Film and television crews need a camera crane that can change its reach during a shot. Today they must stop and rebuild the arm, or push the whole crane across the set. We want a motorised telescopic camera crane on a wheeled dolly. One operator swings it by hand, while its reach and the camera's own pan and tilt are powered, and the camera stays level throughout. The crew rolls it in by hand, steers it, and sets it level on uneven floors. It works on dry indoor sets, all day, sometimes from the edge of a platform. One stop control must cut every powered movement.

It must take cameras with 3/8-16 screws, lens accessories on 15 mm rods 60 mm apart, and other remote heads on the flat 150 mm cine mount.

| Need | Target or limit |
|---|---|
| Cranes a year | 30 |
| Camera | 25 kg, centre of mass up to 150 mm above its base |
| Reach, crane's turning axis to head's pan axis | at least 5.8 m |
| Change of reach in a shot | at least 4.5 m, at 1.5 m/s |
| Height of camera base | 0.3 to 4.4 m |
| Camera stays level while the arm swings at | 20°/s |
| Camera pan; tilt; speed | 320°; ±80°; 80°/s |
| Hand force to hold the arm, at any reach | at most 60 N |
| Full-reach swing into the end of up or down travel | 10°/s, no damage, no foot lifts |
| Length retracted, without camera | at most 3.6 m |
| Width | at most 1.45 m |
| Mass ready for work, without camera | at most 480 kg |
| Heaviest item loaded by one person | 15 kg |
| Uneven floor | 150 mm |
| Supply | 220 V, 1,150 W |

**Design reasoning**

**Balance decides the layout**

A 25 kg camera that moves out 4.5 m shifts the balance by 25 × 9.81 × 4.5 = 1,100 N m. With a fixed counterweight, an operator at a tail bar 1.41 m behind the pivot would have to hold 780 N. The limit is 60 N, so the counterweight must travel too.

I use five nested tubes: one fixed and four moving by equal strokes of 1,260 mm. A weight carriage runs back by one stroke as the first section runs out by one. The sections move 1, 2, 3 and 4 strokes, so the carriage must weigh as much as the first, twice the second, three times the third and four times the last with its load. A kilogram at the nose therefore costs four on the carriage, which is why the tubes are thin-walled aluminium.

Two moving sections would need 2.25 m of carriage travel and a crane 4.2 m long, which is too much. Three would fit at about 3.47 m. I choose four, for 3.23 m and 5.04 m of stroke, and accept another set of rollers.

**Tubes and rollers**

The tubes step down from 200 × 240 mm to 80 × 104 mm. Their webs are 2 to 3.2 mm thick, with thicker corners where rollers run and screws hold. Standard tube has no such walls, so each size has its own extrusion, sawn and drilled. The bottom rollers at the mouths and the upper rollers at the tails run on stainless strips.

**One motor for four stages**

A motor on an outer section would need two to four times its mass in counterweight, so the only telescope motor sits in the tail. The 750 W servo gives 2.4 N m. Through a 20:1 gearbox and a 3:2 belt, on a pulley of 39.8 mm radius, that is 1,810 N, or about 1,600 N after losses. The carriage is clamped to the upper run of the main belt and the first section to the lower run. Each later section is pulled by a toothed belt loop.

With a camera, the moving masses act at the first stage like 20 + 4×15 + 9×11 + 16×50 + 272 = 1,250 kg, by estimated section masses. The motor can therefore accelerate the nose at about 5 m/s² before friction.

The first loop carries (15 + 2×11 + 3×50) × 9.81 × sin 45° = 1.3 kN at rest, against 2.4 kN working load. When the boom accelerates, the sections act on this loop like 2×15 + 3×2×11 + 4×3×50 = 696 kg. A motor peak of 2,400 N would bring it to 2.6 kN, so the amplifier caps the pull at 1,950 N: 1,300 + 696 × 1,950 / 1,250 = 2.4 kN. That leaves nothing for the belt's preload, so the cap must come down once the preload is worked out, and then be tested. The gap between tubes leaves room for 17-tooth idlers only, one tooth above the belt's minimum.

**Weights one person can lift**

Each steel plate is 208 × 394 × 20 mm and weighs 11.9 kg. Seven a side balance the bare head, and each further pair balances 6 kg of camera. The seventh is split into two of 10 mm, so that the crew can trim in steps of 3 kg; the keepers have holes for the half steps on the other side of the bar's rib. The bar takes eleven a side. Smaller trim plates, 216 × 284 × 10 mm, move from pegs in front to the tail when a camera is fitted. A 25 kg camera also needs about 20 kg of spare plates there to balance the retracted boom: four of the same height and thickness, 244 mm wide, not drawn yet.

**Keeping the camera upright**

A parallel linkage would have to grow by 4.5 m with the boom, so a motor at the nose levels the mount. An angle sensor on the tilt axle commands it, because acceleration misleads an inclinometer; the one in the nose only trims the zero at rest.

Full acceleration needs about 25 × 0.505 × 5 = 63 N m for the camera, 14 for the head and 20 for an off-centre camera: 97 N m. The gear motor gives 5 N m × 75 × 0.42 = 158 N m through spur gears and a 100:1 worm. The worm's lead angle of 3.8° should hold the mount without power. Its thrust at 97 N m is 970 N. A 6001 bearing should see no more than about 1.2 kN steadily, so the full 158 N m is for short moments.

**The camera head**

The plate lies 80 mm below the tilt axis. A centre of mass anywhere from 0 to 150 mm above it needs at most 25 × 9.81 × 0.08 = 20 N m, and the cradle's own weight adds about 2. Pan and tilt each have the same drive: a frameless motor, a 100:1 strain-wave reducer rated at 24 N m and a crossed-roller bearing. Neither axis has a brake.

**Stopping a hand-swung boom**

The extended boom has an estimated inertia of 2,600 kg m², so 10°/s is 40 J. A pin in the clamp's slot would be a small stop for that. Instead the main tube lands on two polyurethane buffers at each end, rated at 40 J each, close to its side walls. They sit on blocks let into the fork's base, and hardened pins carry the moment from the cheeks into that base.

The estimated stop moment is 2.1 kN m. The 170 × 4 mm column then sees 2.1 kN m / 84,600 mm³ = 25 MPa. Four braces lead the moment out to the chassis arms.

**Dolly**

The chassis is welded from 60 mm square steel tube. Jacks stand outside the wheels, 1,150 mm apart across and 930 mm along, on the stub axles' ends. The front ones would turn with the steering, so a pin locks it before jacking.

**Processes at thirty a year**

Apart from the extrusions nothing justifies tooling. Plates are laser-cut, with bearing seats bored afterwards; the fork, pan arm and tilt post are milled; shafts and hubs are turned; guards are bent tube; the electronics case is folded. The belt cover is printed. Bearings, guides, belts, motors, jack spindles, rims and tyres are bought.

**Cables and stopping**

Mains enters a box under the tail. A loom takes 24 V and data to the nose, and its spare 6 m hangs in a coil; how it pays out is to be tested. The stop button drops a contactor that cuts all four drives and lets the telescope's brake close.

**Assembly and service**

Chassis, column and pan bearings come first. The tubes are nested from the smallest out on the bench, then get collars, rails and drive. The boom goes into the fork before the cheeks are pinned. Nose, head and weights follow. The servo comes out backward through a slot. The stage loops need inspection at each service.

**Check against the brief**

- Volume: met, with processes suited to 30 a year.
- Reach: met, 6.44 m. Change of reach: met, 5.04 m. Speed: met by gearing, 1.67 m/s. A slow zone holds back only movement toward its own end, so the longer one, 4 × 90 = 360 mm, still leaves 4.68 m, speeding up and braking included.
- Height: met. The camera base reaches 5.1 m at 45°. Nose-down, the head reaches the floor before the stop, so the low end is met too.
- Levelling: met by gearing, 22°/s; accuracy to be tested.
- Camera: 25 kg not shown yet, nor all-day work: the tilt drive may have to hold 22 N m of its rated 24 before any acceleration, so its mean load and heat have to be worked out. Pan 360° and 90°/s: met. Tilt ±90°: met with the bare plate; to be tested with long cameras, since the pan drive's lead hangs only about 200 mm above the tilt axis.
- Hand force: missed beyond about 19° of tilt. As first loaded, the bare-head boom is an estimated 60 N m nose-heavy retracted and 100 N m extended, or 71 N at the tail bar. Trimming should bring it under 60 N. A camera between two 3 kg steps leaves up to 1.5 × 9.81 × 5.04 = 74 N m of change over the stroke, which is 26 N at the bar when trimmed evenly; with 20 mm plates alone it would be 53 N. A 25 kg camera fills the bar and still leaves 1.1 kg unbalanced: 56 N m, and 96 with the bare boom's own 40, or 34 N. The plates' centres also lie 72 mm above the pivot, so the balance shifts as the boom tilts. Eleven a side weigh 262 kg and shift it by 262 × 9.81 × 0.072 × sin 45° = 131 N m at 45°. Head and camera, about 39 kg hung 195 mm below the boom's axis, take back 53. The remaining 78 N m are 55 N at the bar, and 89 N with those 34. The limit is reached at about 19°: 55 × sin 19° / sin 45° + 34 = 59 N. The bar needs room for another 10 mm plate a side, and the plates must hang lower or the tilt axle sit higher in the boom, which has to be worked out.
- Stop at 10°/s: missed downward at full reach over a level floor, where the head lands at about 4°, long before the buffers: a settable stop must catch the boom first; near level the fork gives it little leverage, so its place is still to be found. Otherwise to be tested. Upward, the buffers give about 2 × 40 / 2,100 = 0.038 rad, or 2° beyond 45°. The plates at the tail are low and wide for that: their lower edge, 1,598 mm behind the pivot and 152 mm below it, is at 48° still only 1,598 × sin 48° + 152 × cos 48° = 1,289 mm down, and the pivot stands at 1,295. Plates 360 mm tall on lower knobs would land at 42°. With 369 kg of crane, 115 kg of extra plates and the camera, a foot lifts at 509 × 9.81 × 0.465 = 2.3 kN m, against 2.1. Harder swings rock the dolly, and the main tube's floor may dent past about 135 J. Working swings of 20°/s bring 160 J, twice what a pair of buffers is rated for. The brief asks for 10°/s at the ends, so a yellow sign beside the stop button, facing the operator, says to slow the arm before them. Whether a sign is enough stays open: the buyer must agree, or the buffers must take 160 J.
- Length: met, 3.23 m. Width: met, 1.28 m over the handwheels.
- Mass: met with the weights for the bare head, planned at 369 kg, though a sum of estimated pieces is nearer 424 kg. Missed with the weights for a 25 kg camera, which add about 115 kg and make it at least 484 kg. By the piece estimate it is 539 kg; would the buyer accept that?
- Loose item: met, 11.9 kg. Uneven floor: met, 190 mm of lift.
- Supply: 220 V met. Power to be tested: 750 + 144 + 150 = 1,044 W before losses and the controls' own draw. A tenth lost makes it 1,160 W, so the main board must be programmed to hold the drives' total to 950 W and slow the telescope first: 950 / 0.9 = 1,056 W, which leaves 94 W for the controls.
- Camera screws, rods and cine mount: met. Dry sets: met, but nothing seals the crane as a whole against rain. Platform edge: the boom can swing 45° down past it onto its buffers, a stop still to be tested. Rolling in: tow bar and steering are drawn, the pull is to be tested. Stop control: met; an unbalanced camera may droop when power goes, so the tilt motor needs a power-off brake, whose room at the rotor is to be worked out.

One more weak spot remains. Sections 2 to 4 have only their belt loops as outward stops; with a loop off, a section is caught 0.2 m or more further out. A broken loop could set the camera running, so each needs a rope beside it, of high-strength polyethylene, because steel would soon tire round wheels as small as the idlers; its room and mass are to be worked out.

At the 40 mm/s allowed near the ends the retracting boom brings 1 J. Should the controlled slowing fail, it brings 108 J, and the motor adds 1,950 × 0.025 = 49 J over a stroke of 25 mm. Rubber buffers in that place would take only 3 J, so the carriage meets two shock absorbers of 130 J each. Such a stop still puts an estimated 3.7 kN on the first loop, above its working load. At 45°, with the motor still pulling, the main belt sees (1,250 - 272) × 3.48 + 272 × 9.81 × sin 45° + 1,950 = 7.2 kN, against 5 kN working load. The nose stops at 13.9 m/s², which takes (63 + 14) × 13.9 / 5 + 20 = 234 N m, or 2.3 kN on the worm's bearings. Both belts and these bearings are to be replaced after it.

Open points, none yet in the model that follows:

- Before release: ropes, settable down stop, tilt brake, lower plates or a higher tilt axle, a longer weight bar, the spare tail plates, a lower cap on the telescope's pull, the buyer's answers.

design.py (build123d, millimetres) builds the pieces and their assembly, and ends with product, the parts list, where each made piece names the folder of its shop programs. Its other words: bodies: what moves as one, the first standing still; joins: how the copies of a body hold; joints: a tree, each at 0 in the pose drawn; stops: copies that meet at the end of a range; loops: pins that close a linkage; couples: gears, screws, belts and cables; cables: drawn only; order: each copy with the way it comes from, and how far; show: about six seconds of the product at work; carries: the load of its use; yearly: how many are made in a year; spec: the ratings, loads, sizes and flows of such a product; drives: what moves each axis; tools: tool points with their payload; tolerances: datums, sizes and fits that matter, by piece. Part 1 of 6:

FILE: design.py
"""Motorised telescopic camera crane: dolly, braced column, fork, five-tube boom, levelling nose and two-axis head."""

import contextlib
import functools
import math

from build123d import *


PAN, TILT, PIVOT_Z = 10, 3.5, 1295
TILT_RANGE, STEER_RANGE, STROKE = 45, 35, 1260

# Metric screws; those in tapped holes, and the rollers' studs, go in with locking compound
PITCH = {3: 0.5, 4: 0.7, 5: 0.8, 6: 1, 8: 1.25, 10: 1.5, 12: 1.75, 16: 2, 20: 2.5, 24: 3}
CLEAR = {3: 3.4, 4: 4.5, 5: 5.5, 6: 6.6, 8: 9, 10: 11, 12: 13.5}
CAP_HEAD = {3: 5.5, 4: 7, 5: 8.5, 6: 10, 8: 13, 10: 16, 12: 18}
HEX_KEY = {3: 2.5, 4: 3, 5: 4, 6: 5, 8: 6, 10: 8, 12: 10}
SMALL_KEY = {3: 2, 4: 2.5, 5: 3, 6: 4, 8: 5, 10: 6, 12: 8}
FLATS = {4: 7, 8: 13, 10: 16, 12: 18, 16: 24, 20: 30, 22: 27, 24: 36}
BEARINGS = {"688": (8, 16, 5), "6001": (12, 28, 8), "6003": (17, 35, 10), "6004": (20, 42, 12), "6005": (25, 47, 12), "6205": (25, 52, 15)}
PRESS, SEAT, RUN = 0.04, 0.01, 0.06  # interference of a press fit and of a bearing, play of a running fit

# Dolly
AXLE_X, AXLE_Z = 465, 195
FRAME, FRAME_WALL, FRAME_R = 60, 2, 4
FRAME_TOP = AXLE_Z + FRAME / 2
BOX_L, BOX_W, DECK = 480, 340, 2
ARM_ANGLE, ARM_ROOT_Y = 34, 133
ARM_RUN = AXLE_X - FRAME / 2 - BOX_L / 2
COLUMN_BOLTS = [(x, y) for x in (-145, 0, 145) for y in (-140, 140)]
CRUSH_D = 16
KINGPIN_Y, KINGPIN, KINGPIN_L, LUG, BEAM_CAP = 345, 20, 80, 10, 5
KNUCKLE_W, KNUCKLE_H, KNUCKLE_HEEL, KNUCKLE_BUSH = 50, 53, 22, 26
STUB_PIN, STUB_PIN_IN, STUB_PIN_L = 8, 19, 50
STOP_Y = KINGPIN_Y - KNUCKLE_HEEL * math.cos(math.radians(STEER_RANGE)) - KNUCKLE_W / 2 * math.sin(math.radians(STEER_RANGE))
STEER_ARM, STEER_PLATE, STEER_PIN, STEER_PIN_L, STEER_WASHER = 100, 12, 12, 15, (18, 1)  # a DIN 988 ring on each side of an eye
STEER_PLAY = (STEER_PIN_L - STEER_PLATE) / 2 - STEER_WASHER[1]  # at each face: plate as rolled is up to 0.5 off its thickness
ROD_W, ROD_H = 20, 25
ROD_TOP = AXLE_Z - STEER_PIN_L / 2
LEVER_TOP = ROD_TOP - ROD_H - STEER_WASHER[1] - STEER_PLAY
LEVER_Z, LEVER_TIP = LEVER_TOP - STEER_PLATE, 157
BOSS_L = KINGPIN_L - STEER_PLATE - 2 * STEER_PLAY
TOW_X, TOW_Z, TOW, TOW_L, TOW_EAR, TOW_PLAY = 155, 115, 30, 590, 6, 0.6
LOOP_D, LOOP_W, LOOP_R, LOOP_ANGLE, LOOP_LEAD = 22, 215, 45, 48, 75
TOW_DROP = math.degrees(math.asin(TOW_Z / math.hypot(TOW_L, TOW / 2)) - math.atan(TOW / 2 / TOW_L))  # its tip lies on the floor
TOW_RISE = math.degrees(math.atan2(LEVER_Z - TOW_Z, LEVER_TIP - TOW_X) - math.asin(TOW / 2 / math.hypot(LEVER_Z - TOW_Z, LEVER_TIP - TOW_X)))
LOCK_PIN_Y, LOCK_HOLE_Y, STRAP_EYE_Y, STRAP_EYE_Z, STRAP_EYE_T = 200, 90, 140, 26, 8
STUB_Y, STUB_SEAT, STUB_THREAD, STUB_END, STUB_TIP = 400, 30, 109, 18, 148  # along a stub, sizes count outward from its collar
HUB_FROM, HUB_TO, WHEEL_FACE, WHEEL_PCD, HUB_D = 20, 80, 60, 88, 62
TYRE_D, TYRE_FROM, TYRE_TO, RIM_D = 2 * AXLE_Z, -15, 110, 244
JACK_AT, JACK_BAR, JACK_FROM, JACK_SCREW_AT = 175, 40, 115, 133
JACK_M, JACK_L, FOOT_D, FOOT_H, FOOT_SOLE, FOOT_PAD, HANDWHEEL_Z, HANDWHEEL_D = 24, 420, 85, 26, 10, 8, 417, 125
JACK_LIFT = AXLE_Z - JACK_BAR / 2 - FOOT_H - FOOT_PAD

# Column, pan bearing and fork
FLANGE_L, FLANGE_T, FLANGE_Z = 388, 8, FRAME_TOP + DECK
COLUMN_D, COLUMN_WALL, COLUMN_TOP = 170, 4, 888
BRACE_AZIMUTH, BRACE_TOP, BRACE_FOOT = 31.5, (118, 855), (436, 260)  # eyes: radius, height
COLUMN_BOSS, COLUMN_BOSS_Z, COLUMN_BOSS_PCD = (48, 10), 850, 36
BRACE_D, BRACE_LUG, EYE_W, EYE_NECK = 28, 10, 16, 32
BRACE_SPAN = math.dist(BRACE_TOP, BRACE_FOOT)
SOCKET_TOP, POST_SPIGOT, POST_D, POST_SCREW_Z = 922, 70, 60, 912
PAN_BEARING = (60, 95, 23)  # 32012
PAN_BEARING_Z = (925, 971)
PAN_HUB_D, PAN_HUB_Z, BRAKE_D, PAN_PILOT = 140, 924, 130, 104
PAN_CAP_PCD, PAN_CAP_T, PAN_SHIM = 44, 8, 1
PAN_SCREWS = [(61 * math.cos(math.radians(a)), 61 * math.sin(math.radians(a))) for a in (55, 90, 125, 235, 270, 305)]
BRAKE_T, BRAKE_EAR, BRAKE_SCREW_Y, BRAKE_RIM, BRAKE_SLEEVE = 20, 16, -84, 10, 40
BRAKE_TONGUE, BRAKE_LEAD_IN, BRAKE_RELIEF = (20, 9), 1, 3  # the collar's tongue, wide and high; the column's rim stands back from the collar's bore
FORK_Z, FORK_BASE, FORK_W, FORK_Y, CHEEK_T, CHEEK_POCKET = 990, 25, 125, 112, 25, 12
FORK_SCREWS = (-40, 0, 40)
FORK_PINS, FORK_PIN_L = (-54, 54), 40  # they take the tilt buffers' moment from the cheeks into the base
PIVOT_T, PIVOT_L, PIVOT_SEAT = 10, 200, 30
PIVOT_SCREWS = [(x, z) for x in (-85, -45, 45, 85) for z in (-86, 104)]
SECTOR_T, SECTOR_R, SECTOR_TOP, SLOT_R, SLOT_W, TONGUE_W, TONGUE_L = 8, 243, -98, 220, 16, 15, 9
SECTOR_SCREWS = [(x, -108) for x in (-195, -160, -125, 125, 160, 195)]
CLAMP_NUT_D, KNOB_D, KNOB_L, KNOB_BAR_AT, TOMMY_L, TOMMY_SHIFT = 36, 56, 26, 14, 140, 28

# Tilt sensor: on a cover over the far tilt bearing, facing a magnet that turns with the axle; its lead runs along the main tube's far side
SENSOR_COVER_D, SENSOR_COVER_T, SENSOR_COVER_PILOT, SENSOR_COVER_PCD = 78, 3, 2, 66
TILT_SENSOR, TILT_SENSOR_FOOT, TILT_SENSOR_GAP, ENCODER_MAGNET = (40, 27, 7), 3, 1, (6, 2.5)
MAGNET_CAP_Z, MAGNET_CAP_STUD, MAGNET_CAP_BOSS, MAGNET_CAP_PCD = 3 + BEARINGS["6205"][2], 14, 14, 23
MAGNET_CAP_H = CHEEK_T + SENSOR_COVER_T - TILT_SENSOR_GAP - MAGNET_CAP_Z
LEAD_D, LEAD_CLIPS, LEAD_CLIP_Z = 4, (280, 640, 1000), -100

# Tilt stops between the cheeks: at each end of the range the main tube lands on two buffers, close under its side walls
TILT_BUFFER, TILT_BUFFER_PLATE, TILT_BUFFER_SCREWS = (50, 25, 30), 3, [(-13, 0), (13, 0)]
TILT_BUFFER_ARM, TILT_BUFFER_Y, TILT_OVERRUN = 202, 83, 5  # the sector's slot runs on by so many degrees, for the buffers' stroke
TILT_SEAT_L, TILT_SEAT_SINK, TILT_SEAT_PLAY, TILT_SEAT_SCREWS = 110, 3, 0.3, (-20, 20)

# Boom tubes, from the main tube (0) to the last section (4); x runs from the pivot toward the tail
STEP_Z, STEP_Y, STAGGER = 17, 15, 111
HALF_H = [120 - STEP_Z * i for i in range(5)]
HALF_W = [100 - STEP_Y * i for i in range(5)]
MOUTH = [-857 - STAGGER * i for i in range(4)] + [-1345]
TAIL = [1385, 1232, 940, 660, 400]  # the thinner a section, the less it overlaps
WALL, TRACK, WEB, FLOOR = 4, [5, 5, 5, 4, 4], [3.2, 3, 2.5, 2.3, 2], [4, 3, 2.5, 2.3, 2]  # top, corners under the rollers, sides, bottom
SIDE_LEG, LEG_H, JAW_RIB = [6, 5, 5, 5, 5], [42, 17, 17, 17, 17], 2  # thick enough for the screws' threads
TUNNEL_W, TUNNEL_TOP, RAIL_Y, RAIL_SEAT = 32, 130, 72, 124
STRIP_L, STRIP_W, STRIP_T, STRIP_BACK, ROLLER_PLAY = 1500, 13, 0.8, 60, 0.05

# Collars at the tubes' mouths
COLLAR_L, COLLAR_T, COLLAR_UP, COLLAR_DOWN, BRIDGE_T = 58, 12, 14, 35, 10
COLLAR_X = [x + COLLAR_L / 2 for x in MOUTH[:4]]
COLLAR_SCREW_X, COLLAR_SCREW_IN, BRIDGE_SCREW_X, PAD_SCREW_Y, PAD_T, PAD_FOOT = 21, 11, 20, 12, 8, 7
SIDE_ROLLER_D, SIDE_ROLLER_W, SIDE_ROLLER_IN, SIDE_PIN_Y, SIDE_PIN_L, WINDOW = 40, 12, 26, 5, 55, 42
GUIDE_Z = [-60 + 8 * i for i in range(4)]
ROCKER_L, ROCKER_T, ROCKER_PIVOT, ROLLER_X, ROLLER_D, ROLLER_W, ROLLER_IN = 132, 8, 20, 37, 52, 12, 30
ROLLER_DROP = ROLLER_D / 2 - STEP_Z + STRIP_T + ROLLER_PLAY
STOP_L, STOP_H, STOP_T, STOP_Z = 28, 24, 22, [None, -60, -48, -36, -40]
HATCH_L, HATCH_H, HATCH_T, HATCH_PILOT = 38, 56, 2, 2.3
HATCHES = [[(-645, 15), (1295, 50)]] + [[(COLLAR_X[i] + 56, 12 * i - 15)] for i in (1, 2, 3)] + [[]]
HATCH_SCREWS = [(x, z) for x in (-15, 15) for z in (-24, 24)]
LOCK_Y, LOCK_X, LOCK_Z, LOCK_T, LOCK_STUD = -60, (-14, 14), 156, 10, 95
COLLAR_CLIP_X = -20

# Tail rollers and stage belts 5M
TAIL_T, TAIL_ROLLER_X, TAIL_ROLLER_D, TAIL_ROLLER_W, ECCENTRIC = 8, 25, 28, 11, 11
TAIL_SCREW_X, TAIL_SCREW_IN = (-45, -15), 12
BELT_Y, BELT_W, BELT_T, BELT_SHIM = [None, 47, -24, 15], 20, 1.54, 0.5
BELT_PITCH, BELT_LAND = 5, 0.57  # ISO 13050 H5M; BELT_T is the belt's back, without its teeth
IDLER_TEETH, IDLER_W, IDLER_DROP, IDLER_BEHIND, IDLER_EAR = 17, 20.4, 2, 19, 7
IDLER_R = IDLER_TEETH * BELT_PITCH / (2 * math.pi)
IDLER_D = 2 * (IDLER_R - BELT_LAND)
IDLER_PINS, PIN_SEAT, NEEDLE = (32, 40), 7.98, (8, 12, 10)  # rear and front pin, their press fit; HK0810
IDLER_SCREWS, IDLER_SLOT = [(x, y) for x in (-30, -14) for y in (-12, 12)], (12, 5)
TENSION_Y, TENSION_Z, TENSION_W, TENSION_FROM = 19, -3, 47, 4
CLAMP_L, CLAMP_W, CLAMP_T, INNER_CLAMP_AT, OUTER_CLAMP_AT = 61, 36, 8, -32, 84
CLAMP_TEETH, CLAMP_GROOVE, CLAMP_SCREWS = 12, (3.3, 2.1), [(x, y) for x in (-14, 14) for y in (-13, 13)]
ANCHOR_RUN = STAGGER - COLLAR_L / 2 + OUTER_CLAMP_AT  # from a front idler back to its belt's anchor
# each belt has a whole number of teeth, also between its anchor and its clamp
BELT_SPAN = {i: BELT_PITCH * math.ceil((TAIL[i] + IDLER_BEHIND - COLLAR_X[i]) / BELT_PITCH) for i in (1, 2, 3)}
CLAMP_X = {i: x - (ANCHOR_RUN + IDLER_TEETH * BELT_PITCH / 2 + x - COLLAR_X[i]) % BELT_PITCH for i in (1, 2, 3) for x in [TAIL[i + 1] + INNER_CLAMP_AT]}

# Main belt AT10, carriage and weights
AT10_TEETH, AT10_W, FRONT_PULLEY_X, DRIVE_X = 25, 32, -300, 1440
AT10_R = AT10_TEETH * 10 / (2 * math.pi)
BELT_SHOE, BELT_BACK, AT10_GROOVE = 6, 2, 7.6
PULLEY_Z = HALF_H[1] + JAW_RIB + BELT_SHOE + 1 + AT10_R
BELT_TOP = PULLEY_Z + AT10_R + 1
JAW_TEETH, JOINT_TEETH, JAW_W, JAW_T, JAW_Y, SHOE_X = 7, 13, 54, 9, 21.5, 1190
JAW_SCREWS, JOINT_SCREWS = ([(x, y) for x in xs for y in (-JAW_Y, JAW_Y)] for xs in ((-25, 0, 25), (-50, -20, 20, 50)))
RAIL_FROM, RAIL_L, RAIL_H, BLOCK_H, ABSORBER_STROKE = -215, 1560, 15, 28, 30  # the rails run on under the shock absorbers
RAIL_HOLES = [RAIL_FROM + 30 + 60 * k for k in range(RAIL_L // 60)]
RAIL_SCREWS = RAIL_HOLES[1:2] + RAIL_HOLES[2::2] + RAIL_HOLES[-1:]
CARRIAGE_X, RISER_L, RISER_W, BLOCK_X, BLOCK_HOLE = -95, 220, 35, 78, 13
RISER_Z = RAIL_SEAT + BLOCK_H
BAR_W, BAR_T, RIB_T, RIB_H = 125, 15, 12, 40
BAR_SCREW_X, RIB_SCREW_Y, BAR_END_HOLES = 45, (-385, -245, -110, 110, 245, 385), (-50, -22, 22, 50)
HANGER_Y, HANGER_T, HANGER_H = 151, 15, 190
WEIGHT_L, WEIGHT_H, WEIGHT_T, WEIGHT_SLOT = 208, 394, 20, 136
WEIGHTS, MOST_WEIGHTS, PAYLOAD = 7, 11, 25  # a side: seven balance the bare head, and each further pair 6 kg of camera; the last is split in two for half steps
KEEPER_D, KEEPER_T, KEEPER_X, KEEPER_THROW = 30, 12, -32, 8
KEEPER_Y = {count: HANGER_Y + HANGER_T + count * WEIGHT_T + KEEPER_D / 2 for count in range(WEIGHTS - 1, MOST_WEIGHTS + 1)}
BAR_L = 2 * KEEPER_Y[MOST_WEIGHTS] + KEEPER_D
TRIM_X, TRIM_L, TRIM_H, TRIM_T, TRIM_SLOT, TRIM_BRACKET = -484, 216, 284, 10, 99, 12  # low, to clear the floor when they hang at the tail
TRIM_PEG_Z = 131
TRIM_SCREWS = [(x, z) for x in (-20, 20) for z in (88, 106)]
MAGNET, MAGNET_Z, SLOW_ZONE = (100, 10, 3), 7, 90  # the magnet holds a limit switch open over the last stretch to each end, and through the absorbers' stroke
LIMIT_IN = SLOW_ZONE - MAGNET[0] / 2
LIMIT_X, LIMIT_Y, LIMIT_SCREWS = (CARRIAGE_X + LIMIT_IN, CARRIAGE_X + STROKE + ABSORBER_STROKE - MAGNET[0] / 2), 45, [(-10, 0), (10, 0)]

# Front belt housing, tail box and its drive
HOUSING_X, HOUSING_Z, HOUSING_T, WALL_T, WALL_Z, LID_T = (-367, -230), (75, 221), 10, 10, 131, 3
HOUSING_SCREWS = [(x, z) for x in (-345, -300, -255) for z in (88, 106)]
WALL_SCREW_Z, BUFFER_Z, RETRACT_ABSORBER = (145, 200), 178, (25, 90)  # the retract absorber's thread, and its length behind the wall's face, over the idler's axle
AXLE_D, TIGHTEN_Y, END_FLOAT = 22, 46, 0.6  # the main pulleys' bearings have this much end room
IDLER_WINDOW = (-30, -10, 10, 30)  # holes in the tunnel's top, which leave the idler room all along its axle's slots
HOUSING_LID_X = (-305, -255)
BOX_X, BOX_TOP, BOX_Y, BOX_T, BOX_STEP = (1345, 1530), 215, 125, 12, 1370
BOX_SCREWS = [(x, z) for x in (1355, 1373) for z in (-100, 100)]
BOX_LID_X, BOX_BACK_Z, BACK_T = (1410, 1505), (-100, 40, 190), 8
DRIVE_SEAT, DRIVE_KEYS, BOOM_EARTH = 10, ((10, 8, 40), (6, 6, 32)), (1470, -104)
DRIVE_SHAFT_D, DRIVE_KEYWAY, PULLEY_HUB_D = 32, 5, 60
DRIVE_TEETH, MOTOR_TEETH, GEARBOX, MOTOR_BELT_C, MOTOR_X, MOTOR_BELT_Y = 36, 24, 20, 199.4, 1482, -159
MOTOR_Z = PULLEY_Z - math.sqrt(MOTOR_BELT_C ** 2 - (MOTOR_X - DRIVE_X) ** 2)
MOTOR_BELT_TURN = math.degrees(math.atan2(MOTOR_Z - PULLEY_Z, MOTOR_X - DRIVE_X))
MOTOR_SCREWS = [(x, y) for x in (-30, 30) for y in (-30, 30)]
COVER_R, COVER_H, COVER_WALL = (55, 42), 46, 3
COVER_SCREWS = [(1392, 112), (1507, 90), (1425, -5)]
STUD_SPOTS, TAIL_SLEEVE = [(-55, 85), (55, 85)], 62
STOP_BUTTON, SIGN_AT = (-60, 170), (40, 172)

# Guards
GUARD_X, GUARD_Y, GUARD_Z, GUARD_D, GUARD_WALL, GUARD_R = -345, 460, -88, 30, 2.5, 60
FOOTPLATE_T = 8
FOOTPLATE_SCREWS = [(x, z) for x in (-24, 24) for z in (-20, 2)]
FRONT_HOOP = (25, 190, 275)  # tube, half width, height of its top run
UPPER_HOOP, LOWER_HOOP = (28, 296, 275), (28, 255, -340)
TAIL_BAR_X, TAIL_BAR_D, TAIL_BAR_END, BAR_FLANGE_D, BAR_FLANGE_T, BAR_FLANGE_PCD = 1412, 32, 525, 58, 8, 46
TEE, TEE_L, TEE_SOCKET, MONITOR_X = 45, 90, 36, 1185
RAIL_BOLT_X = TEE / 2 - TEE_L + TEE_SOCKET / 2
SLIDER_X, SLIDER_L, SLIDER_D, CONTROL_Y = 950, 125, 72, -415

# Electronics box
CASE_X, CASE_Y, CASE_H, SHEET, BEND_R = (1115, 1530), 125, 86, 2, 2
CASE_TOP, EDGE_BREAK = -HALF_H[0], 0.3
CASE_SCREWS = [(x, y) for x in (1135, 1365) for y in (-88, 88)]
LID_SCREW_X, LID_SCREW_Z = (1150, 1495), -74
PANEL_Z, POWER_SOCKETS, SIGNAL_SOCKETS, MAINS_SWITCH = -42, (1150, 1185), (1350, 1395, 1440), 1230
MAINS_PLUG, SIGNAL_PLUG = (22, 16, 26, 55), (16, 9, 18, 38)  # the socket's thread and height, the plug's diameter and length
AMPLIFIER_AT, SUPPLY_AT, CONTACTOR_AT, BOARD_AT, HEAD_SUPPLY_AT = (1220, 10), (1385, 20), (1497, -45), (1375, -68), (1035, -30)
AMPLIFIER_SCREWS, SUPPLY_SCREWS = [(-75, 0), (75, 0)], [(-70, 0), (70, 0)]
CONTACTOR_SCREWS, HEAD_SUPPLY_SCREWS = [(0, -33), (0, 33)], [(-66, -58), (66, -58), (-66, 0), (66, 0)]
BOARD_L, BOARD_W, BOARD_T, STANDOFF, STANDOFF_D = 120, 64, 1.6, 10, 4.2
BOARD_SCREWS = [(x, y) for x in (-55, 55) for y in (-27, 27)]
PRESS_NUT = 5.4  # the hole for a self-clinching nut M4
CASE_PORT, LOOM_PORT, EARTH_STUD, LID_EARTH = (1490, 85), (-10, -42), (1140, -40), (1140, 98)
LOOM_PORT_D, LID_GAP, LID_FLANGE, LID_RELIEF = 26, 5, 22, 8
VENT, VENTS = (36, 5), [(AMPLIFIER_AT[0] - 40 + 12 * k, -36) for k in range(12)]
INLETS = [(x, AMPLIFIER_AT[1]) for x, _ in VENTS]
LOOM_D, LOOM_CLIPS, LOOM_Y, CLIP_REACH, CLIP_T = 8, (-700, -330, 330, 800), -30, 10, 1.2

# Nose: x and z from the levelling pivot
LEVEL_X, LEVEL_Z = -1398, -195
NOSE_T, NOSE_FRONT, NOSE_BACK, NOSE_SKIRT = 6, -82, 94, 118
NOSE_TOP = HALF_H[4] - LEVEL_Z
NOSE_SCREWS = [(x, z) for x in (-1325, -1288) for z in (-41, 41)]
NOSE_COVER_Z, NOSE_LID_X, NOSE_PORT, NOSE_DRIVER = (90, 225), (-60, 30), (40, 224), (-5, 224)
NOSE_CLIPS = [(NOSE_PORT[0] + side * 2 * CLIP_REACH, 185) for side in (-1, 1)]
WORM_MODULE, WORM_D, WORM_L, WHEEL_TEETH, WHEEL_T, WORM_PLAY = 2, 30, 50, 100, 16, 0.04
WORM_CHAMFER = 2.5 * WORM_MODULE  # to below the root, so that the thread ends blunt
WORM_Z = (WORM_D + WORM_MODULE * WHEEL_TEETH) / 2
LEAD_ANGLE = math.degrees(math.atan(WORM_MODULE / WORM_D))
WORM_BLOCK_X, WORM_BLOCK_T, WORM_BLOCK_DOWN, WORM_SCREW_Z = 44, 15, 31, (-10, 18)
WHEEL_HOLES = {40: [(0, 55)], 28: [(-50, 38), (50, 38)]}
WHEEL_GAP, WORM_GUARD_Y, WORM_GUARD_PORT = WHEEL_T / 2 + 3, 28, (-16, 27)
SPUR_MODULE, SPUR_TEETH, SPUR_W, SPUR_X, BACKLASH = 1.5, (36, 48), 8, -62, 0.15  # worm's, motor's
LEVEL_MOTOR_Z = WORM_Z + SPUR_MODULE * sum(SPUR_TEETH) / 2
LEVEL_MOTOR_SCREWS = [(x, y) for x in (-14, 14) for y in (-14, 14)]
LEVEL_SHAFT, SADDLE_L, SADDLE_W, SADDLE_T, SADDLE_RIB = 16, 146, 76, 16, 14
SENSOR_SCREWS = [(-15, 0), (15, 0)]
WHEEL_SCREW_X, LEG_X, LEG_T, LEG_L, LEG_SCREW_Y, SENSOR_AT = 28, 56, 30, 103, 22, (0, 24)
MOUNT_D, MOUNT_T, MOUNT_BORE, MOUNT_THREAD, MOUNT_KEY_Y = 150, 14, 56, (56, 2), 45
ISOLATOR_T, COIL_H, COIL_R, COIL_SCREW = (14, 14), 30, 56, 22
HEAD_Z = -(LEG_L + MOUNT_T + sum(ISOLATOR_T) + COIL_H)

# Head drive, the same for pan and tilt: z from the face of what it carries
DRIVE_D, RING_Z, SPLINE_Z, HOUSING_END, STATOR_Z, MOTOR_END = 76, -14, -45.4, -47.4, -70, -92
OUTPUT_PCD, RING_PCD, CUP_PCD, SPLINE_PCD, JOINT_PCD, CAP_PCD, ENCODER_PCD = 28, 57, 19, 54, 69, 56, 28
DRIVE_SCREW_Z, HEAD_RATIO = -29, 100

# Head: from the pan drive's face
ARM_W, ARM_H, ARM_END, ARM_TOP = 92, 46, -162, -4
BAY_X, BAY_L, BAY_W, BAY_DEPTH, DRIVER_Y = -90, 70, 76, 36, 18
DRIVER_SCREWS = [(-27, 0), (27, 0)]
BAY_PORTS, BAY_PORT_D, ARM_PORT = [(0, -DRIVER_Y), (20, DRIVER_Y)], 14, (BAY_X + 15, ARM_TOP - ARM_H + 12)
BAY_SCREWS = [(x, y) for x in (-44, 44) for y in (-36, 36)]
BARREL_D, BARREL_L, BARREL_SPIGOT, BARREL_PIN_X = 58, 42, 30, -148
BARREL_X, BARREL_Z = ARM_END - BARREL_L / 2, ARM_TOP - ARM_H / 2
POST_Y, POST_TOP, TILT_Z, CRADLE_Y = -125, -170, -330, -98
BOW_T, BOW_W, BOW_R, BOW_SCREW = 20, 24, 96, 9
BOW_TURN, BOW_REACH = math.degrees(math.atan2(POST_Y, -BARREL_X)), math.hypot(POST_Y, BARREL_X)
BOW_TOP, BOW_FOOT_SCREW, BOW_SINK = BARREL_Z - 16, 13, 24
CRADLE_T, CRADLE_DROP, CRADLE_L, CRADLE_W = 12, 105, 130, 150
CRADLE_SCREW_X, PLATE_X, PLATE_W, PLATE_T, CAMERA_T = (-45, 0, 45), (-160, 200), 80, 15, 10
PLATE_SCREWS = [(x, y) for x in (-45, 45) for y in (-28, 28)]
ROD_PITCH, ROD_D, ROD_DROP, ROD_BLOCK_X, ROD_BLOCK, ROD_SCREW_Y = 60, 15, 24, 135, (20, 90, 38), 15  # 15 mm lens rods, 60 apart

X, Y, Z = Vector(1, 0, 0), Vector(0, 1, 0), Vector(0, 0, 1)
UP, DOWN = (Align.CENTER, Align.CENTER, Align.MIN), (Align.CENTER, Align.CENTER, Align.MAX)


def at(origin, z=Z, x=None):
    """A place whose z axis points along z."""
    return Plane(origin=origin, x_dir=x, z_dir=z).location


def on(z, points):
    return [at(p, z) for p in points]


def top(height, points, way=1):
    """Places on a level face; way -1 looks down."""
    return [Pos(x, y, height) * Rot(90 - 90 * way, 0, 0) for x, y in points]


def flank(y, points):
    """Places (x, z) on the side face at y, looking outward."""
    return on(Y * math.copysign(1, y), [(x, y, z) for x, z in points])


def flanks(y, points):
    return flank(-y, points) + flank(y, points)


def ring(pcd, count, start=0):
    return [(pcd / 2 * math.cos(math.radians(start + 360 * k / count)), pcd / 2 * math.sin(math.radians(start + 360 * k / count))) for k in range(count)]


def radial(d, height, count, start=0):
    return [at((x, y, height), (x, y, 0)) for x, y in ring(d, count, start)]


def shifted(points, x, y):
    return [(x + u, y + v) for u, v in points]


def outline(*points, plane=Plane.XY):
    """A closed sketch; a third number at a corner is its radius, or its chamfer if negative."""
    with BuildSketch(plane) as sketch:
        with BuildLine():
            Polyline(*[p[:2] for p in points], close=True)
        make_face()
        for x, y, size in (p for p in points if len(p) > 2):
            corner = sketch.vertices().sort_by_distance((x, y, 0))[0]
            fillet(corner, size) if size > 0 else chamfer(corner, -size)
    return sketch.sketch


def rectangle(x0, y0, x1, y1, corner=0):
    return outline(*[(x, y, corner) if corner else (x, y) for x, y in ((x0, y0), (x1, y0), (x1, y1), (x0, y1))])


def plate(sketch, thickness, z=0, mode=Mode.ADD):
    extrude(Pos(0, 0, z) * sketch, amount=thickness, dir=Z, mode=mode)


def turned(*points, mode=Mode.ADD):
    """Revolves the half section (radius, z) about z."""
    revolve(outline(*points, plane=Plane.XZ), axis=Axis.Z, mode=mode)


def block(x0, x1, y0, y1, z0, z1, mode=Mode.ADD):
    with Locations(((x0 + x1) / 2, (y0 + y1) / 2, (z0 + z1) / 2)):
        Box(abs(x1 - x0), abs(y1 - y0), abs(z1 - z0), mode=mode)


def boss(places, d, height):
    with Locations(*places):
        Cylinder(d / 2, height, align=UP)


def drilled(places, d, depth):
    with Locations(*places):
        Cylinder(d / 2, depth, align=DOWN, mode=Mode.SUBTRACT)


def tapped(places, m, depth):
    """A blind thread, with its core hole three pitches deeper."""
    drilled(places, m, depth)
    drilled(places, round(m - PITCH[m] + 0.01, 1), depth + 3 * PITCH[m])


def pointed(places, d, depth):
    """A wide blind hole, with the drill's point."""
    drilled(places, d, depth)
    with Locations(*[place * Pos(0, 0, -depth) for place in places]):
        Cone(0, d / 2, 0.3 * d, align=DOWN, mode=Mode.SUBTRACT)


def countersunk(places, m, depth):
    drilled(places, CLEAR[m], depth)
    with Locations(*places):
        Cone(CLEAR[m] / 2, 1.12 * m, 1.12 * m - CLEAR[m] / 2, align=DOWN, mode=Mode.SUBTRACT)


def counterbored(places, m, depth, sink):
    drilled(places, CLEAR[m], depth)
    drilled(places, CAP_HEAD[m] + (0.5 if m == 3 else 1), sink)


def socket(places, flats, depth):
    with Locations(*places):
        add(Solid.extrude(Face(Wire.make_polygon([(x, y, 0) for x, y in ring(flats / math.cos(math.pi / 6), 6)])), -Z * depth), mode=Mode.SUBTRACT)


def box_tube(size, wall, x0, x1):
    """A square tube along x."""
    with BuildPart() as tube:
        with BuildSketch(Plane.YZ.offset(x0)):
            RectangleRounded(size, size, FRAME_R)
            RectangleRounded(size - 2 * wall, size - 2 * wall, FRAME_R - wall, mode=Mode.SUBTRACT)
        extrude(amount=x1 - x0)
    return tube.part


def bent_tube(corners, radius, d, wall):
    """A round tube along straights between the corners, bent to one radius."""
    with BuildPart() as tube:
        with BuildLine() as path:
            FilletPolyline(*corners, radius=radius)
        with BuildSketch(Plane(origin=corners[0], z_dir=Vector(corners[1]) - Vector(corners[0]))):
            Circle(d / 2)
            Circle(d / 2 - wall, mode=Mode.SUBTRACT)
        sweep(path=path.wire())
    return tube.part


def sleeve(outer, inner, length, edge=0.3):
    with BuildPart() as part:
        turned((inner / 2, 0), (outer / 2, 0, -edge), (outer / 2, length, -edge), (inner / 2, length))
    return part.part


def gear_outline(module, teeth, backlash, first=0, count=None):
    """Involute teeth of 20 degrees, one on +x; with count, only so many from the tooth first, closed through the centre."""
    pitch = module * teeth / 2
    base, root, tip = pitch * math.cos(math.radians(20)), pitch - 1.25 * module, pitch + module
    involute = lambda r: math.tan(math.acos(min(base / r, 1))) - math.acos(min(base / r, 1))
    flank_points = [(r, math.pi / 2 / teeth - backlash / 2 / pitch + involute(pitch) - involute(r)) for r in (pitch - module, pitch - module / 2, pitch, pitch + module / 2, tip)]
    flank_points.insert(0, (root, flank_points[0][1] + 0.2 * module / root))
    tooth = [(r, -a) for r, a in flank_points] + flank_points[::-1]
    points = [(r * math.cos(a + 2 * math.pi * k / teeth), r * math.sin(a + 2 * math.pi * k / teeth)) for k in range(first, first + (count or teeth)) for r, a in tooth]
    return points + [(0, 0)] * bool(count)


# ---- Dolly

def mitred_tube(length):
    """One side of the chassis box; its long face looks toward -y."""
    with BuildPart() as tube:
        add(box_tube(FRAME, FRAME_WALL, -length / 2, length / 2))
        plate(outline((-length / 2 - 1, -FRAME / 2 - 1), (length / 2 + 1, -FRAME / 2 - 1), (length / 2 - FRAME - 1, FRAME / 2 + 1), (FRAME + 1 - length / 2, FRAME / 2 + 1)), 2 * FRAME, -FRAME, Mode.INTERSECT)
    return tube.part


def make_side_tube():
    with BuildPart() as tube:
        add(mitred_tube(BOX_L))
        drilled(top(FRAME / 2, [(x, 0) for x, y in COLUMN_BOLTS if y > 0]), CRUSH_D, FRAME)
        drilled(flank(-FRAME / 2, [(-35, 12)]), 20, FRAME_WALL)
    return tube.part


def make_crush_tube():
    """Welded into the side tube, it takes the pull of a column bolt."""
    with BuildPart() as tube:
        with BuildSketch():
            Circle(CRUSH_D / 2)
            Circle(CRUSH_D / 2 - 2.5, mode=Mode.SUBTRACT)
        extrude(amount=FRAME)
    return tube.part


def make_end_tube():
    return mitred_tube(BOX_W)


def make_chassis_arm():
    half, lean = ARM_RUN / math.cos(math.radians(ARM_ANGLE)) / 2, FRAME * math.tan(math.radians(ARM_ANGLE))
    with BuildPart() as arm:
        add(box_tube(FRAME, FRAME_WALL, -half - FRAME, half + FRAME))
        plate(outline((-half - lean, -FRAME), (half - lean, -FRAME), (half + lean, FRAME), (lean - half, FRAME)), 2 * FRAME, -FRAME, Mode.INTERSECT)
    return arm.part


def make_front_beam():
    with BuildPart() as beam:
        add(box_tube(FRAME, FRAME_WALL, BEAM_CAP - STOP_Y, STOP_Y - BEAM_CAP))
        drilled(top(FRAME / 2, [(0, 0)]), 32, FRAME)
        drilled(top(FRAME / 2, [(LOCK_PIN_Y, 0), (LOCK_HOLE_Y, 0)]), 10.2, FRAME)
    return beam.part


def make_rear_beam():
    return box_tube(FRAME, FRAME_WALL, STUB_SEAT - STUB_Y, STUB_Y - STUB_SEAT)


def make_beam_cap():
    """Closes the front beam; the knuckle's heel meets it at full lock."""
    with BuildPart() as cap:
        plate(rectangle(-FRAME / 2, -FRAME / 2, FRAME / 2, FRAME / 2, FRAME_R), BEAM_CAP)
    return cap.part


def make_stub_block():
    with BuildPart() as part:
        block(-FRAME / 2, FRAME / 2, -FRAME / 2, FRAME / 2, -STUB_SEAT, 0)
        drilled(top(0, [(0, 0)]), 25, STUB_SEAT)
        drilled([at((FRAME / 2, 0, -STUB_PIN_IN), X)], STUB_PIN, FRAME)
    return part.part


def make_deck():
    with BuildPart() as deck:
        plate(rectangle(5 - BOX_L / 2, 5 - BOX_W / 2, BOX_L / 2 - 5, BOX_W / 2 - 5, 5), DECK)
        plate(rectangle(-160, -95, 160, 95, 30), DECK, mode=Mode.SUBTRACT)
        drilled(top(DECK, COLUMN_BOLTS), CLEAR[10], DECK)
    return deck.part


def make_kingpin_lug():
    with BuildPart() as lug:
        plate(outline((-80, -24, 4), (24, -24, 23), (24, 24, 23), (-80, 24, 4)), LUG)
        drilled(top(LUG, [(0, 0)]), KINGPIN, LUG)
    return lug.part


def make_lever_boss():
    return sleeve(31.9, KINGPIN, BOSS_L, 0.5)


def make_foot_lug():
    with BuildPart() as lug:
        plate(outline((-26, FRAME_TOP - BRACE_FOOT[1]), (26, FRAME_TOP - BRACE_FOOT[1]), (16, 18, 15), (-16, 18, 15)), BRACE_LUG)
        drilled(top(BRACE_LUG, [(0, 0)]), 12.3, BRACE_LUG)
    return lug.part


def make_strap_eye():
    with BuildPart() as eye:
        plate(outline((-26, -STRAP_EYE_Z), (26, -STRAP_EYE_Z), (26, 20, 14), (-26, 20, 14)), STRAP_EYE_T)
        plate(rectangle(-18, -12, 18, 12, 7), STRAP_EYE_T, mode=Mode.SUBTRACT)
    return eye.part


def make_knuckle():
    reach = STUB_Y - KINGPIN_Y
    with BuildPart() as knuckle:
        block(-KNUCKLE_W / 2, KNUCKLE_W / 2, -KNUCKLE_HEEL, reach, -KNUCKLE_H / 2, KNUCKLE_H / 2)
        drilled(top(KNUCKLE_H / 2, [(0, 0)]), KINGPIN + 1, KNUCKLE_H)
        drilled(top(KNUCKLE_H / 2, [(0, 0)]) + top(-KNUCKLE_H / 2, [(0, 0)], -1), KNUCKLE_BUSH, 13)
        drilled(flank(reach, [(0, 0)]), 25, STUB_SEAT + 2)
        drilled([at((KNUCKLE_W / 2, reach - STUB_PIN_IN, 0), X)], STUB_PIN, KNUCKLE_W)
    return knuckle.part


def make_steering_arm():
    with BuildPart() as arm:
        plate(outline((-KNUCKLE_W / 2, -5), (-KNUCKLE_W / 2, 25), (-STEER_ARM - 16, 16, 15), (-STEER_ARM - 16, -16, 15)), STEER_PLATE)
        drilled(top(STEER_PLATE, [(-STEER_ARM, 0)]), STEER_PIN, STEER_PLATE)
    return arm.part


def make_track_rod():
    with BuildPart() as rod:
        Box(ROD_W, 2 * KINGPIN_Y + 30, ROD_H, align=DOWN)
        drilled(top(0, [(0, -KINGPIN_Y), (0, 0), (0, KINGPIN_Y)]), 10, ROD_H)
    return rod.part


def make_steering_lever():
    """Its wing lies under the front beam and takes the lock pin."""
    with BuildPart() as lever:
        plate(outline((28, -28, 26), (16, LOCK_HOLE_Y + 17, 14), (-16, LOCK_HOLE_Y + 17, 14), (-26, 28, 15), (-LEVER_TIP, 28, 3), (-LEVER_TIP, -28, 3)), STEER_PLATE)
        drilled(top(STEER_PLATE, [(0, LOCK_HOLE_Y)]), 10.8, STEER_PLATE)
        drilled(top(STEER_PLATE, [(0, 0)]), KINGPIN, STEER_PLATE)
        drilled(top(STEER_PLATE, [(-STEER_ARM, 0)]), STEER_PIN, STEER_PLATE)
    return lever.part


def make_tow_ear():
    with BuildPart() as ear:
        plate(outline((TOW_X - LEVER_TIP + 2, LEVER_Z - TOW_Z), (-16, 6, 10), (-16, -16, 14), (20, -16, 14), (38, LEVER_Z - TOW_Z)), TOW_EAR)
        drilled(top(TOW_EAR, [(0, 0)]), 10.2, TOW_EAR)
    return ear.part


def make_tow_bar():
    with BuildPart() as bar:
        add(box_tube(TOW, FRAME_WALL, -TOW_L, 16))
        drilled(flank(TOW / 2, [(0, 0)]), 10.2, TOW)
    return bar.part


def loop_corners():
    far, near = -TOW_L - LOOP_D / 2, (TOW + LOOP_D) / 2
    waist = far + (LOOP_W - near) / math.tan(math.radians(LOOP_ANGLE))
    half = [(waist + LOOP_LEAD, near, 0), (waist, near, 0), (far, LOOP_W, 0)]
    return half + [(x, -y, z) for x, y, z in half[::-1]]


def make_tow_loop():
    return bent_tube(loop_corners(), LOOP_R, LOOP_D, 2)


def make_lock_pin():
    """The steering's lock pin, stowed upright in the front beam; before jacking it goes through the other hole, into the lever."""
    with BuildPart() as pin:
        turned((0, -FRAME - 18), (5, -FRAME - 18, -1.5), (5, 0), (7, 0), (7, 160, -1.5), (0, 160))
    return pin.part


def make_stub_axle():
    with BuildPart() as stub:
        turned((0, 1 - STUB_SEAT), (12.5 + PRESS / 2, 1 - STUB_SEAT, -1), (12.5 + PRESS / 2, 0), (15.5, 0, -0.5), (15.5, HUB_FROM, -0.5), (12.5, HUB_FROM), (12.5, HUB_TO - 1, -0.5),
               (10, HUB_TO - 1), (10, STUB_THREAD, -0.8), ((STUB_END - RUN) / 2, STUB_THREAD), ((STUB_END - RUN) / 2, STUB_TIP, -1), (0, STUB_TIP))
        drilled([at((0, 10, JACK_SCREW_AT), Y)], 8, 20)
        drilled([at((13, 0, -STUB_PIN_IN), X)], STUB_PIN, 26)
    return stub.part


def make_wheel_hub():
    _, seat, width = BEARINGS["6005"]
    with BuildPart() as hub:
        turned((seat / 2, HUB_FROM, -0.5), (HUB_D / 2, HUB_FROM, -1), (HUB_D / 2, WHEEL_FACE - 15), (55, WHEEL_FACE - 15, -1), (55, WHEEL_FACE, -1), (HUB_D / 2 - 0.05, WHEEL_FACE),
               (HUB_D / 2 - 0.05, HUB_TO, -1), (seat / 2, HUB_TO, -0.5), (seat / 2, HUB_TO - width), (20, HUB_TO - width), (20, HUB_FROM + width), (seat / 2, HUB_FROM + width))
        drilled(top(WHEEL_FACE, ring(WHEEL_PCD, 4, 45)), 10, 15)
    return hub.part


def make_hub_spacer():
    return sleeve(31, 25.3, HUB_TO - HUB_FROM - 2 * BEARINGS["6005"][2])


def make_jack_nut():
    """Slides on the stub's end; the spindle runs in it."""
    with BuildPart() as nut:
        block(-JACK_BAR / 2, JACK_BAR / 2, -JACK_BAR / 2, JACK_BAR / 2, JACK_FROM, JACK_AT + JACK_BAR / 2)
        drilled(top(JACK_FROM, [(0, 0)], -1), STUB_END, STUB_TIP - JACK_FROM + 2)
        drilled([at((0, JACK_BAR / 2, JACK_AT), Y)], JACK_M, JACK_BAR)
        drilled([at((0, JACK_BAR / 2, JACK_SCREW_AT), Y)], CLEAR[8], JACK_BAR / 2)
    return nut.part


def make_foot_pad():
    with BuildPart() as pad:
        Cylinder(FOOT_D / 2, FOOT_PAD, align=UP)
    return pad.part


# ---- Column, pan bearing and fork

def make_column_flange():
    with BuildPart() as flange:
        plate(rectangle(-FLANGE_L / 2, 8 - BOX_W / 2, FLANGE_L / 2, BOX_W / 2 - 8, 5), FLANGE_T)
        drilled(top(FLANGE_T, [(0, 0)]), 12, FLANGE_T)  # drain
        drilled(top(FLANGE_T, COLUMN_BOLTS), CLEAR[10], FLANGE_T)
    return flange.part


def make_column_tube():
    with BuildPart() as tube:
        with BuildSketch():
            Circle(COLUMN_D / 2)
            Circle(COLUMN_D / 2 - COLUMN_WALL, mode=Mode.SUBTRACT)
        extrude(amount=COLUMN_TOP - FLANGE_Z - FLANGE_T)
    return tube.part


def make_column_head():
    """A gap at the back of the rim on its top takes the tongue of the pan brake's collar."""
    r, high, rim = COLUMN_D / 2, SOCKET_TOP - COLUMN_TOP, BRAKE_D / 2 - BRAKE_RELIEF
    with BuildPart() as head:
        turned((POST_SPIGOT / 2, -16), (r - COLUMN_WALL - 0.3, -16, -1), (r - COLUMN_WALL - 0.3, 0), (r, 0), (r, 12, -2), (PAN_HUB_D / 2, 12), (PAN_HUB_D / 2, high, -1), (rim, high),
               (rim, high + BRAKE_RIM, -0.5), (BRAKE_D / 2 - BRAKE_RIM, high + BRAKE_RIM), (BRAKE_D / 2 - BRAKE_RIM, high), (POST_SPIGOT / 2, high, -1))
        wall = [(BRAKE_TONGUE[0] / 2, high), (BRAKE_TONGUE[0] / 2, high + BRAKE_RIM - BRAKE_LEAD_IN), (BRAKE_TONGUE[0] / 2 + BRAKE_LEAD_IN, high + BRAKE_RIM)]
        extrude(outline(*wall, *[(-x, z) for x, z in wall[::-1]], plane=Plane.XZ), amount=r, dir=Y, mode=Mode.SUBTRACT)
        drilled(radial(PAN_HUB_D, POST_SCREW_Z - COLUMN_TOP, 6, 0), CLEAR[8], PAN_HUB_D / 2 - 25)
    return head.part


def make_column_boss():
    d, high = COLUMN_BOSS
    with BuildPart() as part:
        turned((0, 0), (d / 2, 0), (d / 2, high, -1), (0, high))
        drilled(top(high, ring(COLUMN_BOSS_PCD, 6)), 4, high)
    return part.part


def make_column_lug():
    root = COLUMN_D / 2 - BRACE_TOP[0]
    with BuildPart() as lug:
        plate(outline((root, -26), (18, -16, 15), (18, 16, 15), (root, 26)), BRACE_LUG)
        drilled(top(BRACE_LUG, [(0, 0)]), 12.3, BRACE_LUG)
    return lug.part


def make_brace():
    length = BRACE_SPAN - 2 * EYE_NECK
    with BuildPart() as brace:
        Cylinder(BRACE_D / 2, length, align=UP)
        tapped(top(length, [(0, 0)]) + top(0, [(0, 0)], -1), 12, 28)
    return brace.part


def make_pan_post():
    low, high, seat = PAN_BEARING_Z[0] - SOCKET_TOP, PAN_BEARING_Z[1] + PAN_BEARING[2] - SOCKET_TOP - PAN_SHIM, (POST_SPIGOT - RUN) / 2
    with BuildPart() as post:
        turned((12.5, -50), (seat, -50, -1), (seat, 0), (38, 0), (38, low), (POST_D / 2, low), (POST_D / 2, high, -1), (12.5, high))
        tapped(radial(2 * seat, POST_SCREW_Z - SOCKET_TOP, 6, 0), 8, 14)
        tapped(top(high, ring(PAN_CAP_PCD, 3)), 8, 16)
    return post.part


def make_pan_hub():
    seat, low, high, face = PAN_BEARING[1] / 2, PAN_BEARING_Z[0] + PAN_BEARING[2] - PAN_HUB_Z, PAN_BEARING_Z[1] - PAN_HUB_Z, FORK_Z - PAN_HUB_Z
    drum, step, waist = SOCKET_TOP + BRAKE_T + 0.5 - PAN_HUB_Z, SOCKET_TOP + BRAKE_RIM + 1 - PAN_HUB_Z, BRAKE_D / 2 - BRAKE_RIM - 1
    with BuildPart() as hub:
        turned((seat, 0, -0.5), (waist, 0, -0.5), (waist, step), (BRAKE_D / 2, step, -0.5), (BRAKE_D / 2, drum), (PAN_HUB_D / 2, drum, -0.5), (PAN_HUB_D / 2, face, -0.5), ((PAN_PILOT - RUN) / 2, face),
               ((PAN_PILOT - RUN) / 2, face + 4, -0.5), (seat, face + 4, -0.5), (seat, high), (43, high), (43, low), (seat, low))
        tapped(top(face, PAN_SCREWS), 8, 18)
    return hub.part


def make_pan_cap():
    with BuildPart() as cap:
        Cylinder(37, PAN_CAP_T, align=UP)
        countersunk(top(PAN_CAP_T, ring(PAN_CAP_PCD, 3)), 8, PAN_CAP_T)
    return cap.part


def make_pan_shim():
    """Picked by thickness to preload the pan bearings when the cap is screwed down tight."""
    with BuildPart() as shim:
        Cylinder(POST_D / 2 - 1, PAN_SHIM, align=UP)
        drilled(top(PAN_SHIM, ring(PAN_CAP_PCD, 3)), CLEAR[8], PAN_SHIM)
    return shim.part

def make_brake_collar():
    """Split collar that grips the pan hub's drum; its tongue stands in the column's rim and takes the torque."""
    bore, (width, high) = BRAKE_D / 2 + 0.15, BRAKE_TONGUE
    with BuildPart() as collar:
        with BuildSketch():
            Circle(BRAKE_D / 2 + 8)
            with Locations((0, BRAKE_SCREW_Y + 8)):
                RectangleRounded(2 * BRAKE_EAR, 38, 4)
            Circle(bore, mode=Mode.SUBTRACT)
            Rectangle(4, BRAKE_D, align=(Align.CENTER, Align.MAX), mode=Mode.SUBTRACT)
        extrude(amount=BRAKE_T)
        with BuildSketch() as tongue:
            Circle(bore + 1)
            Circle(bore, mode=Mode.SUBTRACT)
            add(rectangle((RUN - width) / 2, BRAKE_D / 2 - BRAKE_RIM, (width - RUN) / 2, bore, -0.5))
            fillet(tongue.vertices().filter_by(lambda v: abs(math.hypot(v.X, v.Y) - bore) < 0.01 and v.Y > width), BRAKE_RELIEF + 0.1)
            Rectangle(2 * width, BRAKE_D + 2, align=(Align.CENTER, Align.MIN), mode=Mode.INTERSECT)
        extrude(amount=high)
        drilled([at((BRAKE_EAR, BRAKE_SCREW_Y, BRAKE_T / 2), X)], CLEAR[8], BRAKE_EAR)
        drilled([at((-BRAKE_EAR, BRAKE_SCREW_Y, BRAKE_T / 2), -X)], 8, BRAKE_EAR)
    return collar.part


def make_brake_sleeve():
    return sleeve(14, 8.5, BRAKE_SLEEVE)


def buffer_block_screws():
    return [(x, y) for x in TILT_SEAT_SCREWS for y in (-TILT_BUFFER_Y, TILT_BUFFER_Y)]


def make_fork_base():
    length, width, relief = TILT_SEAT_L + TILT_SEAT_PLAY, TILT_BUFFER[1] + TILT_SEAT_PLAY, 11
    with BuildPart() as base:
        Box(FORK_W, 2 * FORK_Y, FORK_BASE, align=UP)
        drilled(top(FORK_BASE, [(0, 0)]), 84, FORK_BASE)
        drilled(top(0, [(0, 0)], -1), PAN_PILOT, 5)
        counterbored(top(FORK_BASE, PAN_SCREWS), 8, FORK_BASE, 10)
        tapped(flanks(FORK_Y, [(x, FORK_BASE / 2) for x in FORK_SCREWS]), 10, 24)
        drilled(flanks(FORK_Y, [(x, FORK_BASE / 2) for x in FORK_PINS]), PIN_SEAT, FORK_PIN_L - CHEEK_T + 2)
        with BuildSketch(Plane.XY.offset(FORK_BASE)):  # a pocket for each buffer block, relieved at its corners
            with GridLocations(0, 2 * TILT_BUFFER_Y, 1, 2):
                Rectangle(length, width)
            with GridLocations(length - relief, 2 * TILT_BUFFER_Y, 2, 2):
                SlotCenterToCenter(width, relief, rotation=90)
        extrude(amount=-TILT_SEAT_SINK, mode=Mode.SUBTRACT)
        counterbored(top(0, buffer_block_screws(), -1), 8, FORK_BASE, 10)
    return base.part


def tilt_buffer_seats():
    """From the tilt axis, on the nose's side and the tail's; a buffer on each just touches the main tube at that end of the range."""
    return [Rot(0, end * TILT_RANGE, 0) * Pos(end * TILT_BUFFER_ARM, 0, -HALF_H[0] - TILT_BUFFER[2]) for end in (-1, 1)]


def make_buffer_block():
    """The tilt axis is its origin; its two slopes carry the tilt buffers, and the clamp nut lies in the hollow between them."""
    half, foot, width = TILT_SEAT_L / 2, FORK_Z + FORK_BASE - TILT_SEAT_SINK - PIVOT_Z, TILT_BUFFER[1]
    ridge = -(HALF_H[0] + TILT_BUFFER[2]) / math.cos(math.radians(TILT_RANGE))
    eaves = ridge - half * math.tan(math.radians(TILT_RANGE))
    with BuildPart() as part:
        with BuildSketch(Plane.XZ):
            add(outline((-half, foot, -0.5), (half, foot, -0.5), (half, eaves), (0, ridge), (-half, eaves)))
            with Locations((0, -SLOT_R)):
                Circle(CLAMP_NUT_D / 2 + 3, mode=Mode.SUBTRACT)
        extrude(amount=width / 2, both=True)
        tapped([seat * place for seat in tilt_buffer_seats() for place in top(0, TILT_BUFFER_SCREWS)], 5, 14)
        tapped(top(foot, [(x, 0) for x in TILT_SEAT_SCREWS], -1), 8, 16)
    return part.part


def sensor_cover_screws():
    return ring(SENSOR_COVER_PCD, 3, -90)


def make_fork_cheek():
    """The tilt axis is its origin; its pocketed face looks outward."""
    foot, r = FORK_Z - PIVOT_Z, FORK_W / 2
    with BuildPart() as cheek:
        with BuildSketch():
            Circle(r)
            Rectangle(FORK_W, -foot, align=(Align.CENTER, Align.MAX))
        extrude(amount=CHEEK_T)
        plate(rectangle(14 - r, foot + FORK_BASE + 3, r - 14, -48, 9), CHEEK_POCKET, CHEEK_T - CHEEK_POCKET, Mode.SUBTRACT)
        drilled(top(CHEEK_T, [(0, 0)]), BEARINGS["6205"][1], CHEEK_T - 3)
        drilled(top(CHEEK_T, [(0, 0)]), 44, CHEEK_T)
        drilled(top(CHEEK_T, [(0, -SLOT_R)]), 10.2, CHEEK_T)
        tapped(top(CHEEK_T, sensor_cover_screws()), 4, 9)  # used on the far cheek
        counterbored(top(CHEEK_T, [(x, foot + FORK_BASE / 2) for x in FORK_SCREWS]), 10, CHEEK_T, 10)
        drilled(top(CHEEK_T, [(x, foot + FORK_BASE / 2) for x in FORK_PINS]), PIN_SEAT, CHEEK_T)
    return cheek.part


def make_pivot_plate():
    with BuildPart() as part:
        plate(rectangle(-PIVOT_L / 2, SECTOR_TOP + 2, PIVOT_L / 2, HALF_H[0] - 3, 4), PIVOT_T)
        drilled(top(PIVOT_T, [(0, 0)]), PIVOT_SEAT, PIVOT_T)
        drilled(top(0, [(0, 0)], -1), 41, 3)
        countersunk(top(PIVOT_T, PIVOT_SCREWS), 6, PIVOT_T)
    return part.part


def make_tilt_axle():
    shoulder, seat = FORK_Y + 3 - HALF_W[0], (PIVOT_SEAT + PRESS) / 2
    end = shoulder + BEARINGS["6205"][2] - 0.5
    with BuildPart() as axle:
        turned((0, 0.2), (20, 0.2, -0.5), (20, 3), (seat, 3), (seat, shoulder, -0.5), (12.5, shoulder), (12.5, end, -0.5), (0, end))
        tapped(top(end, [(0, 0)]), 8, 16)
    return axle.part
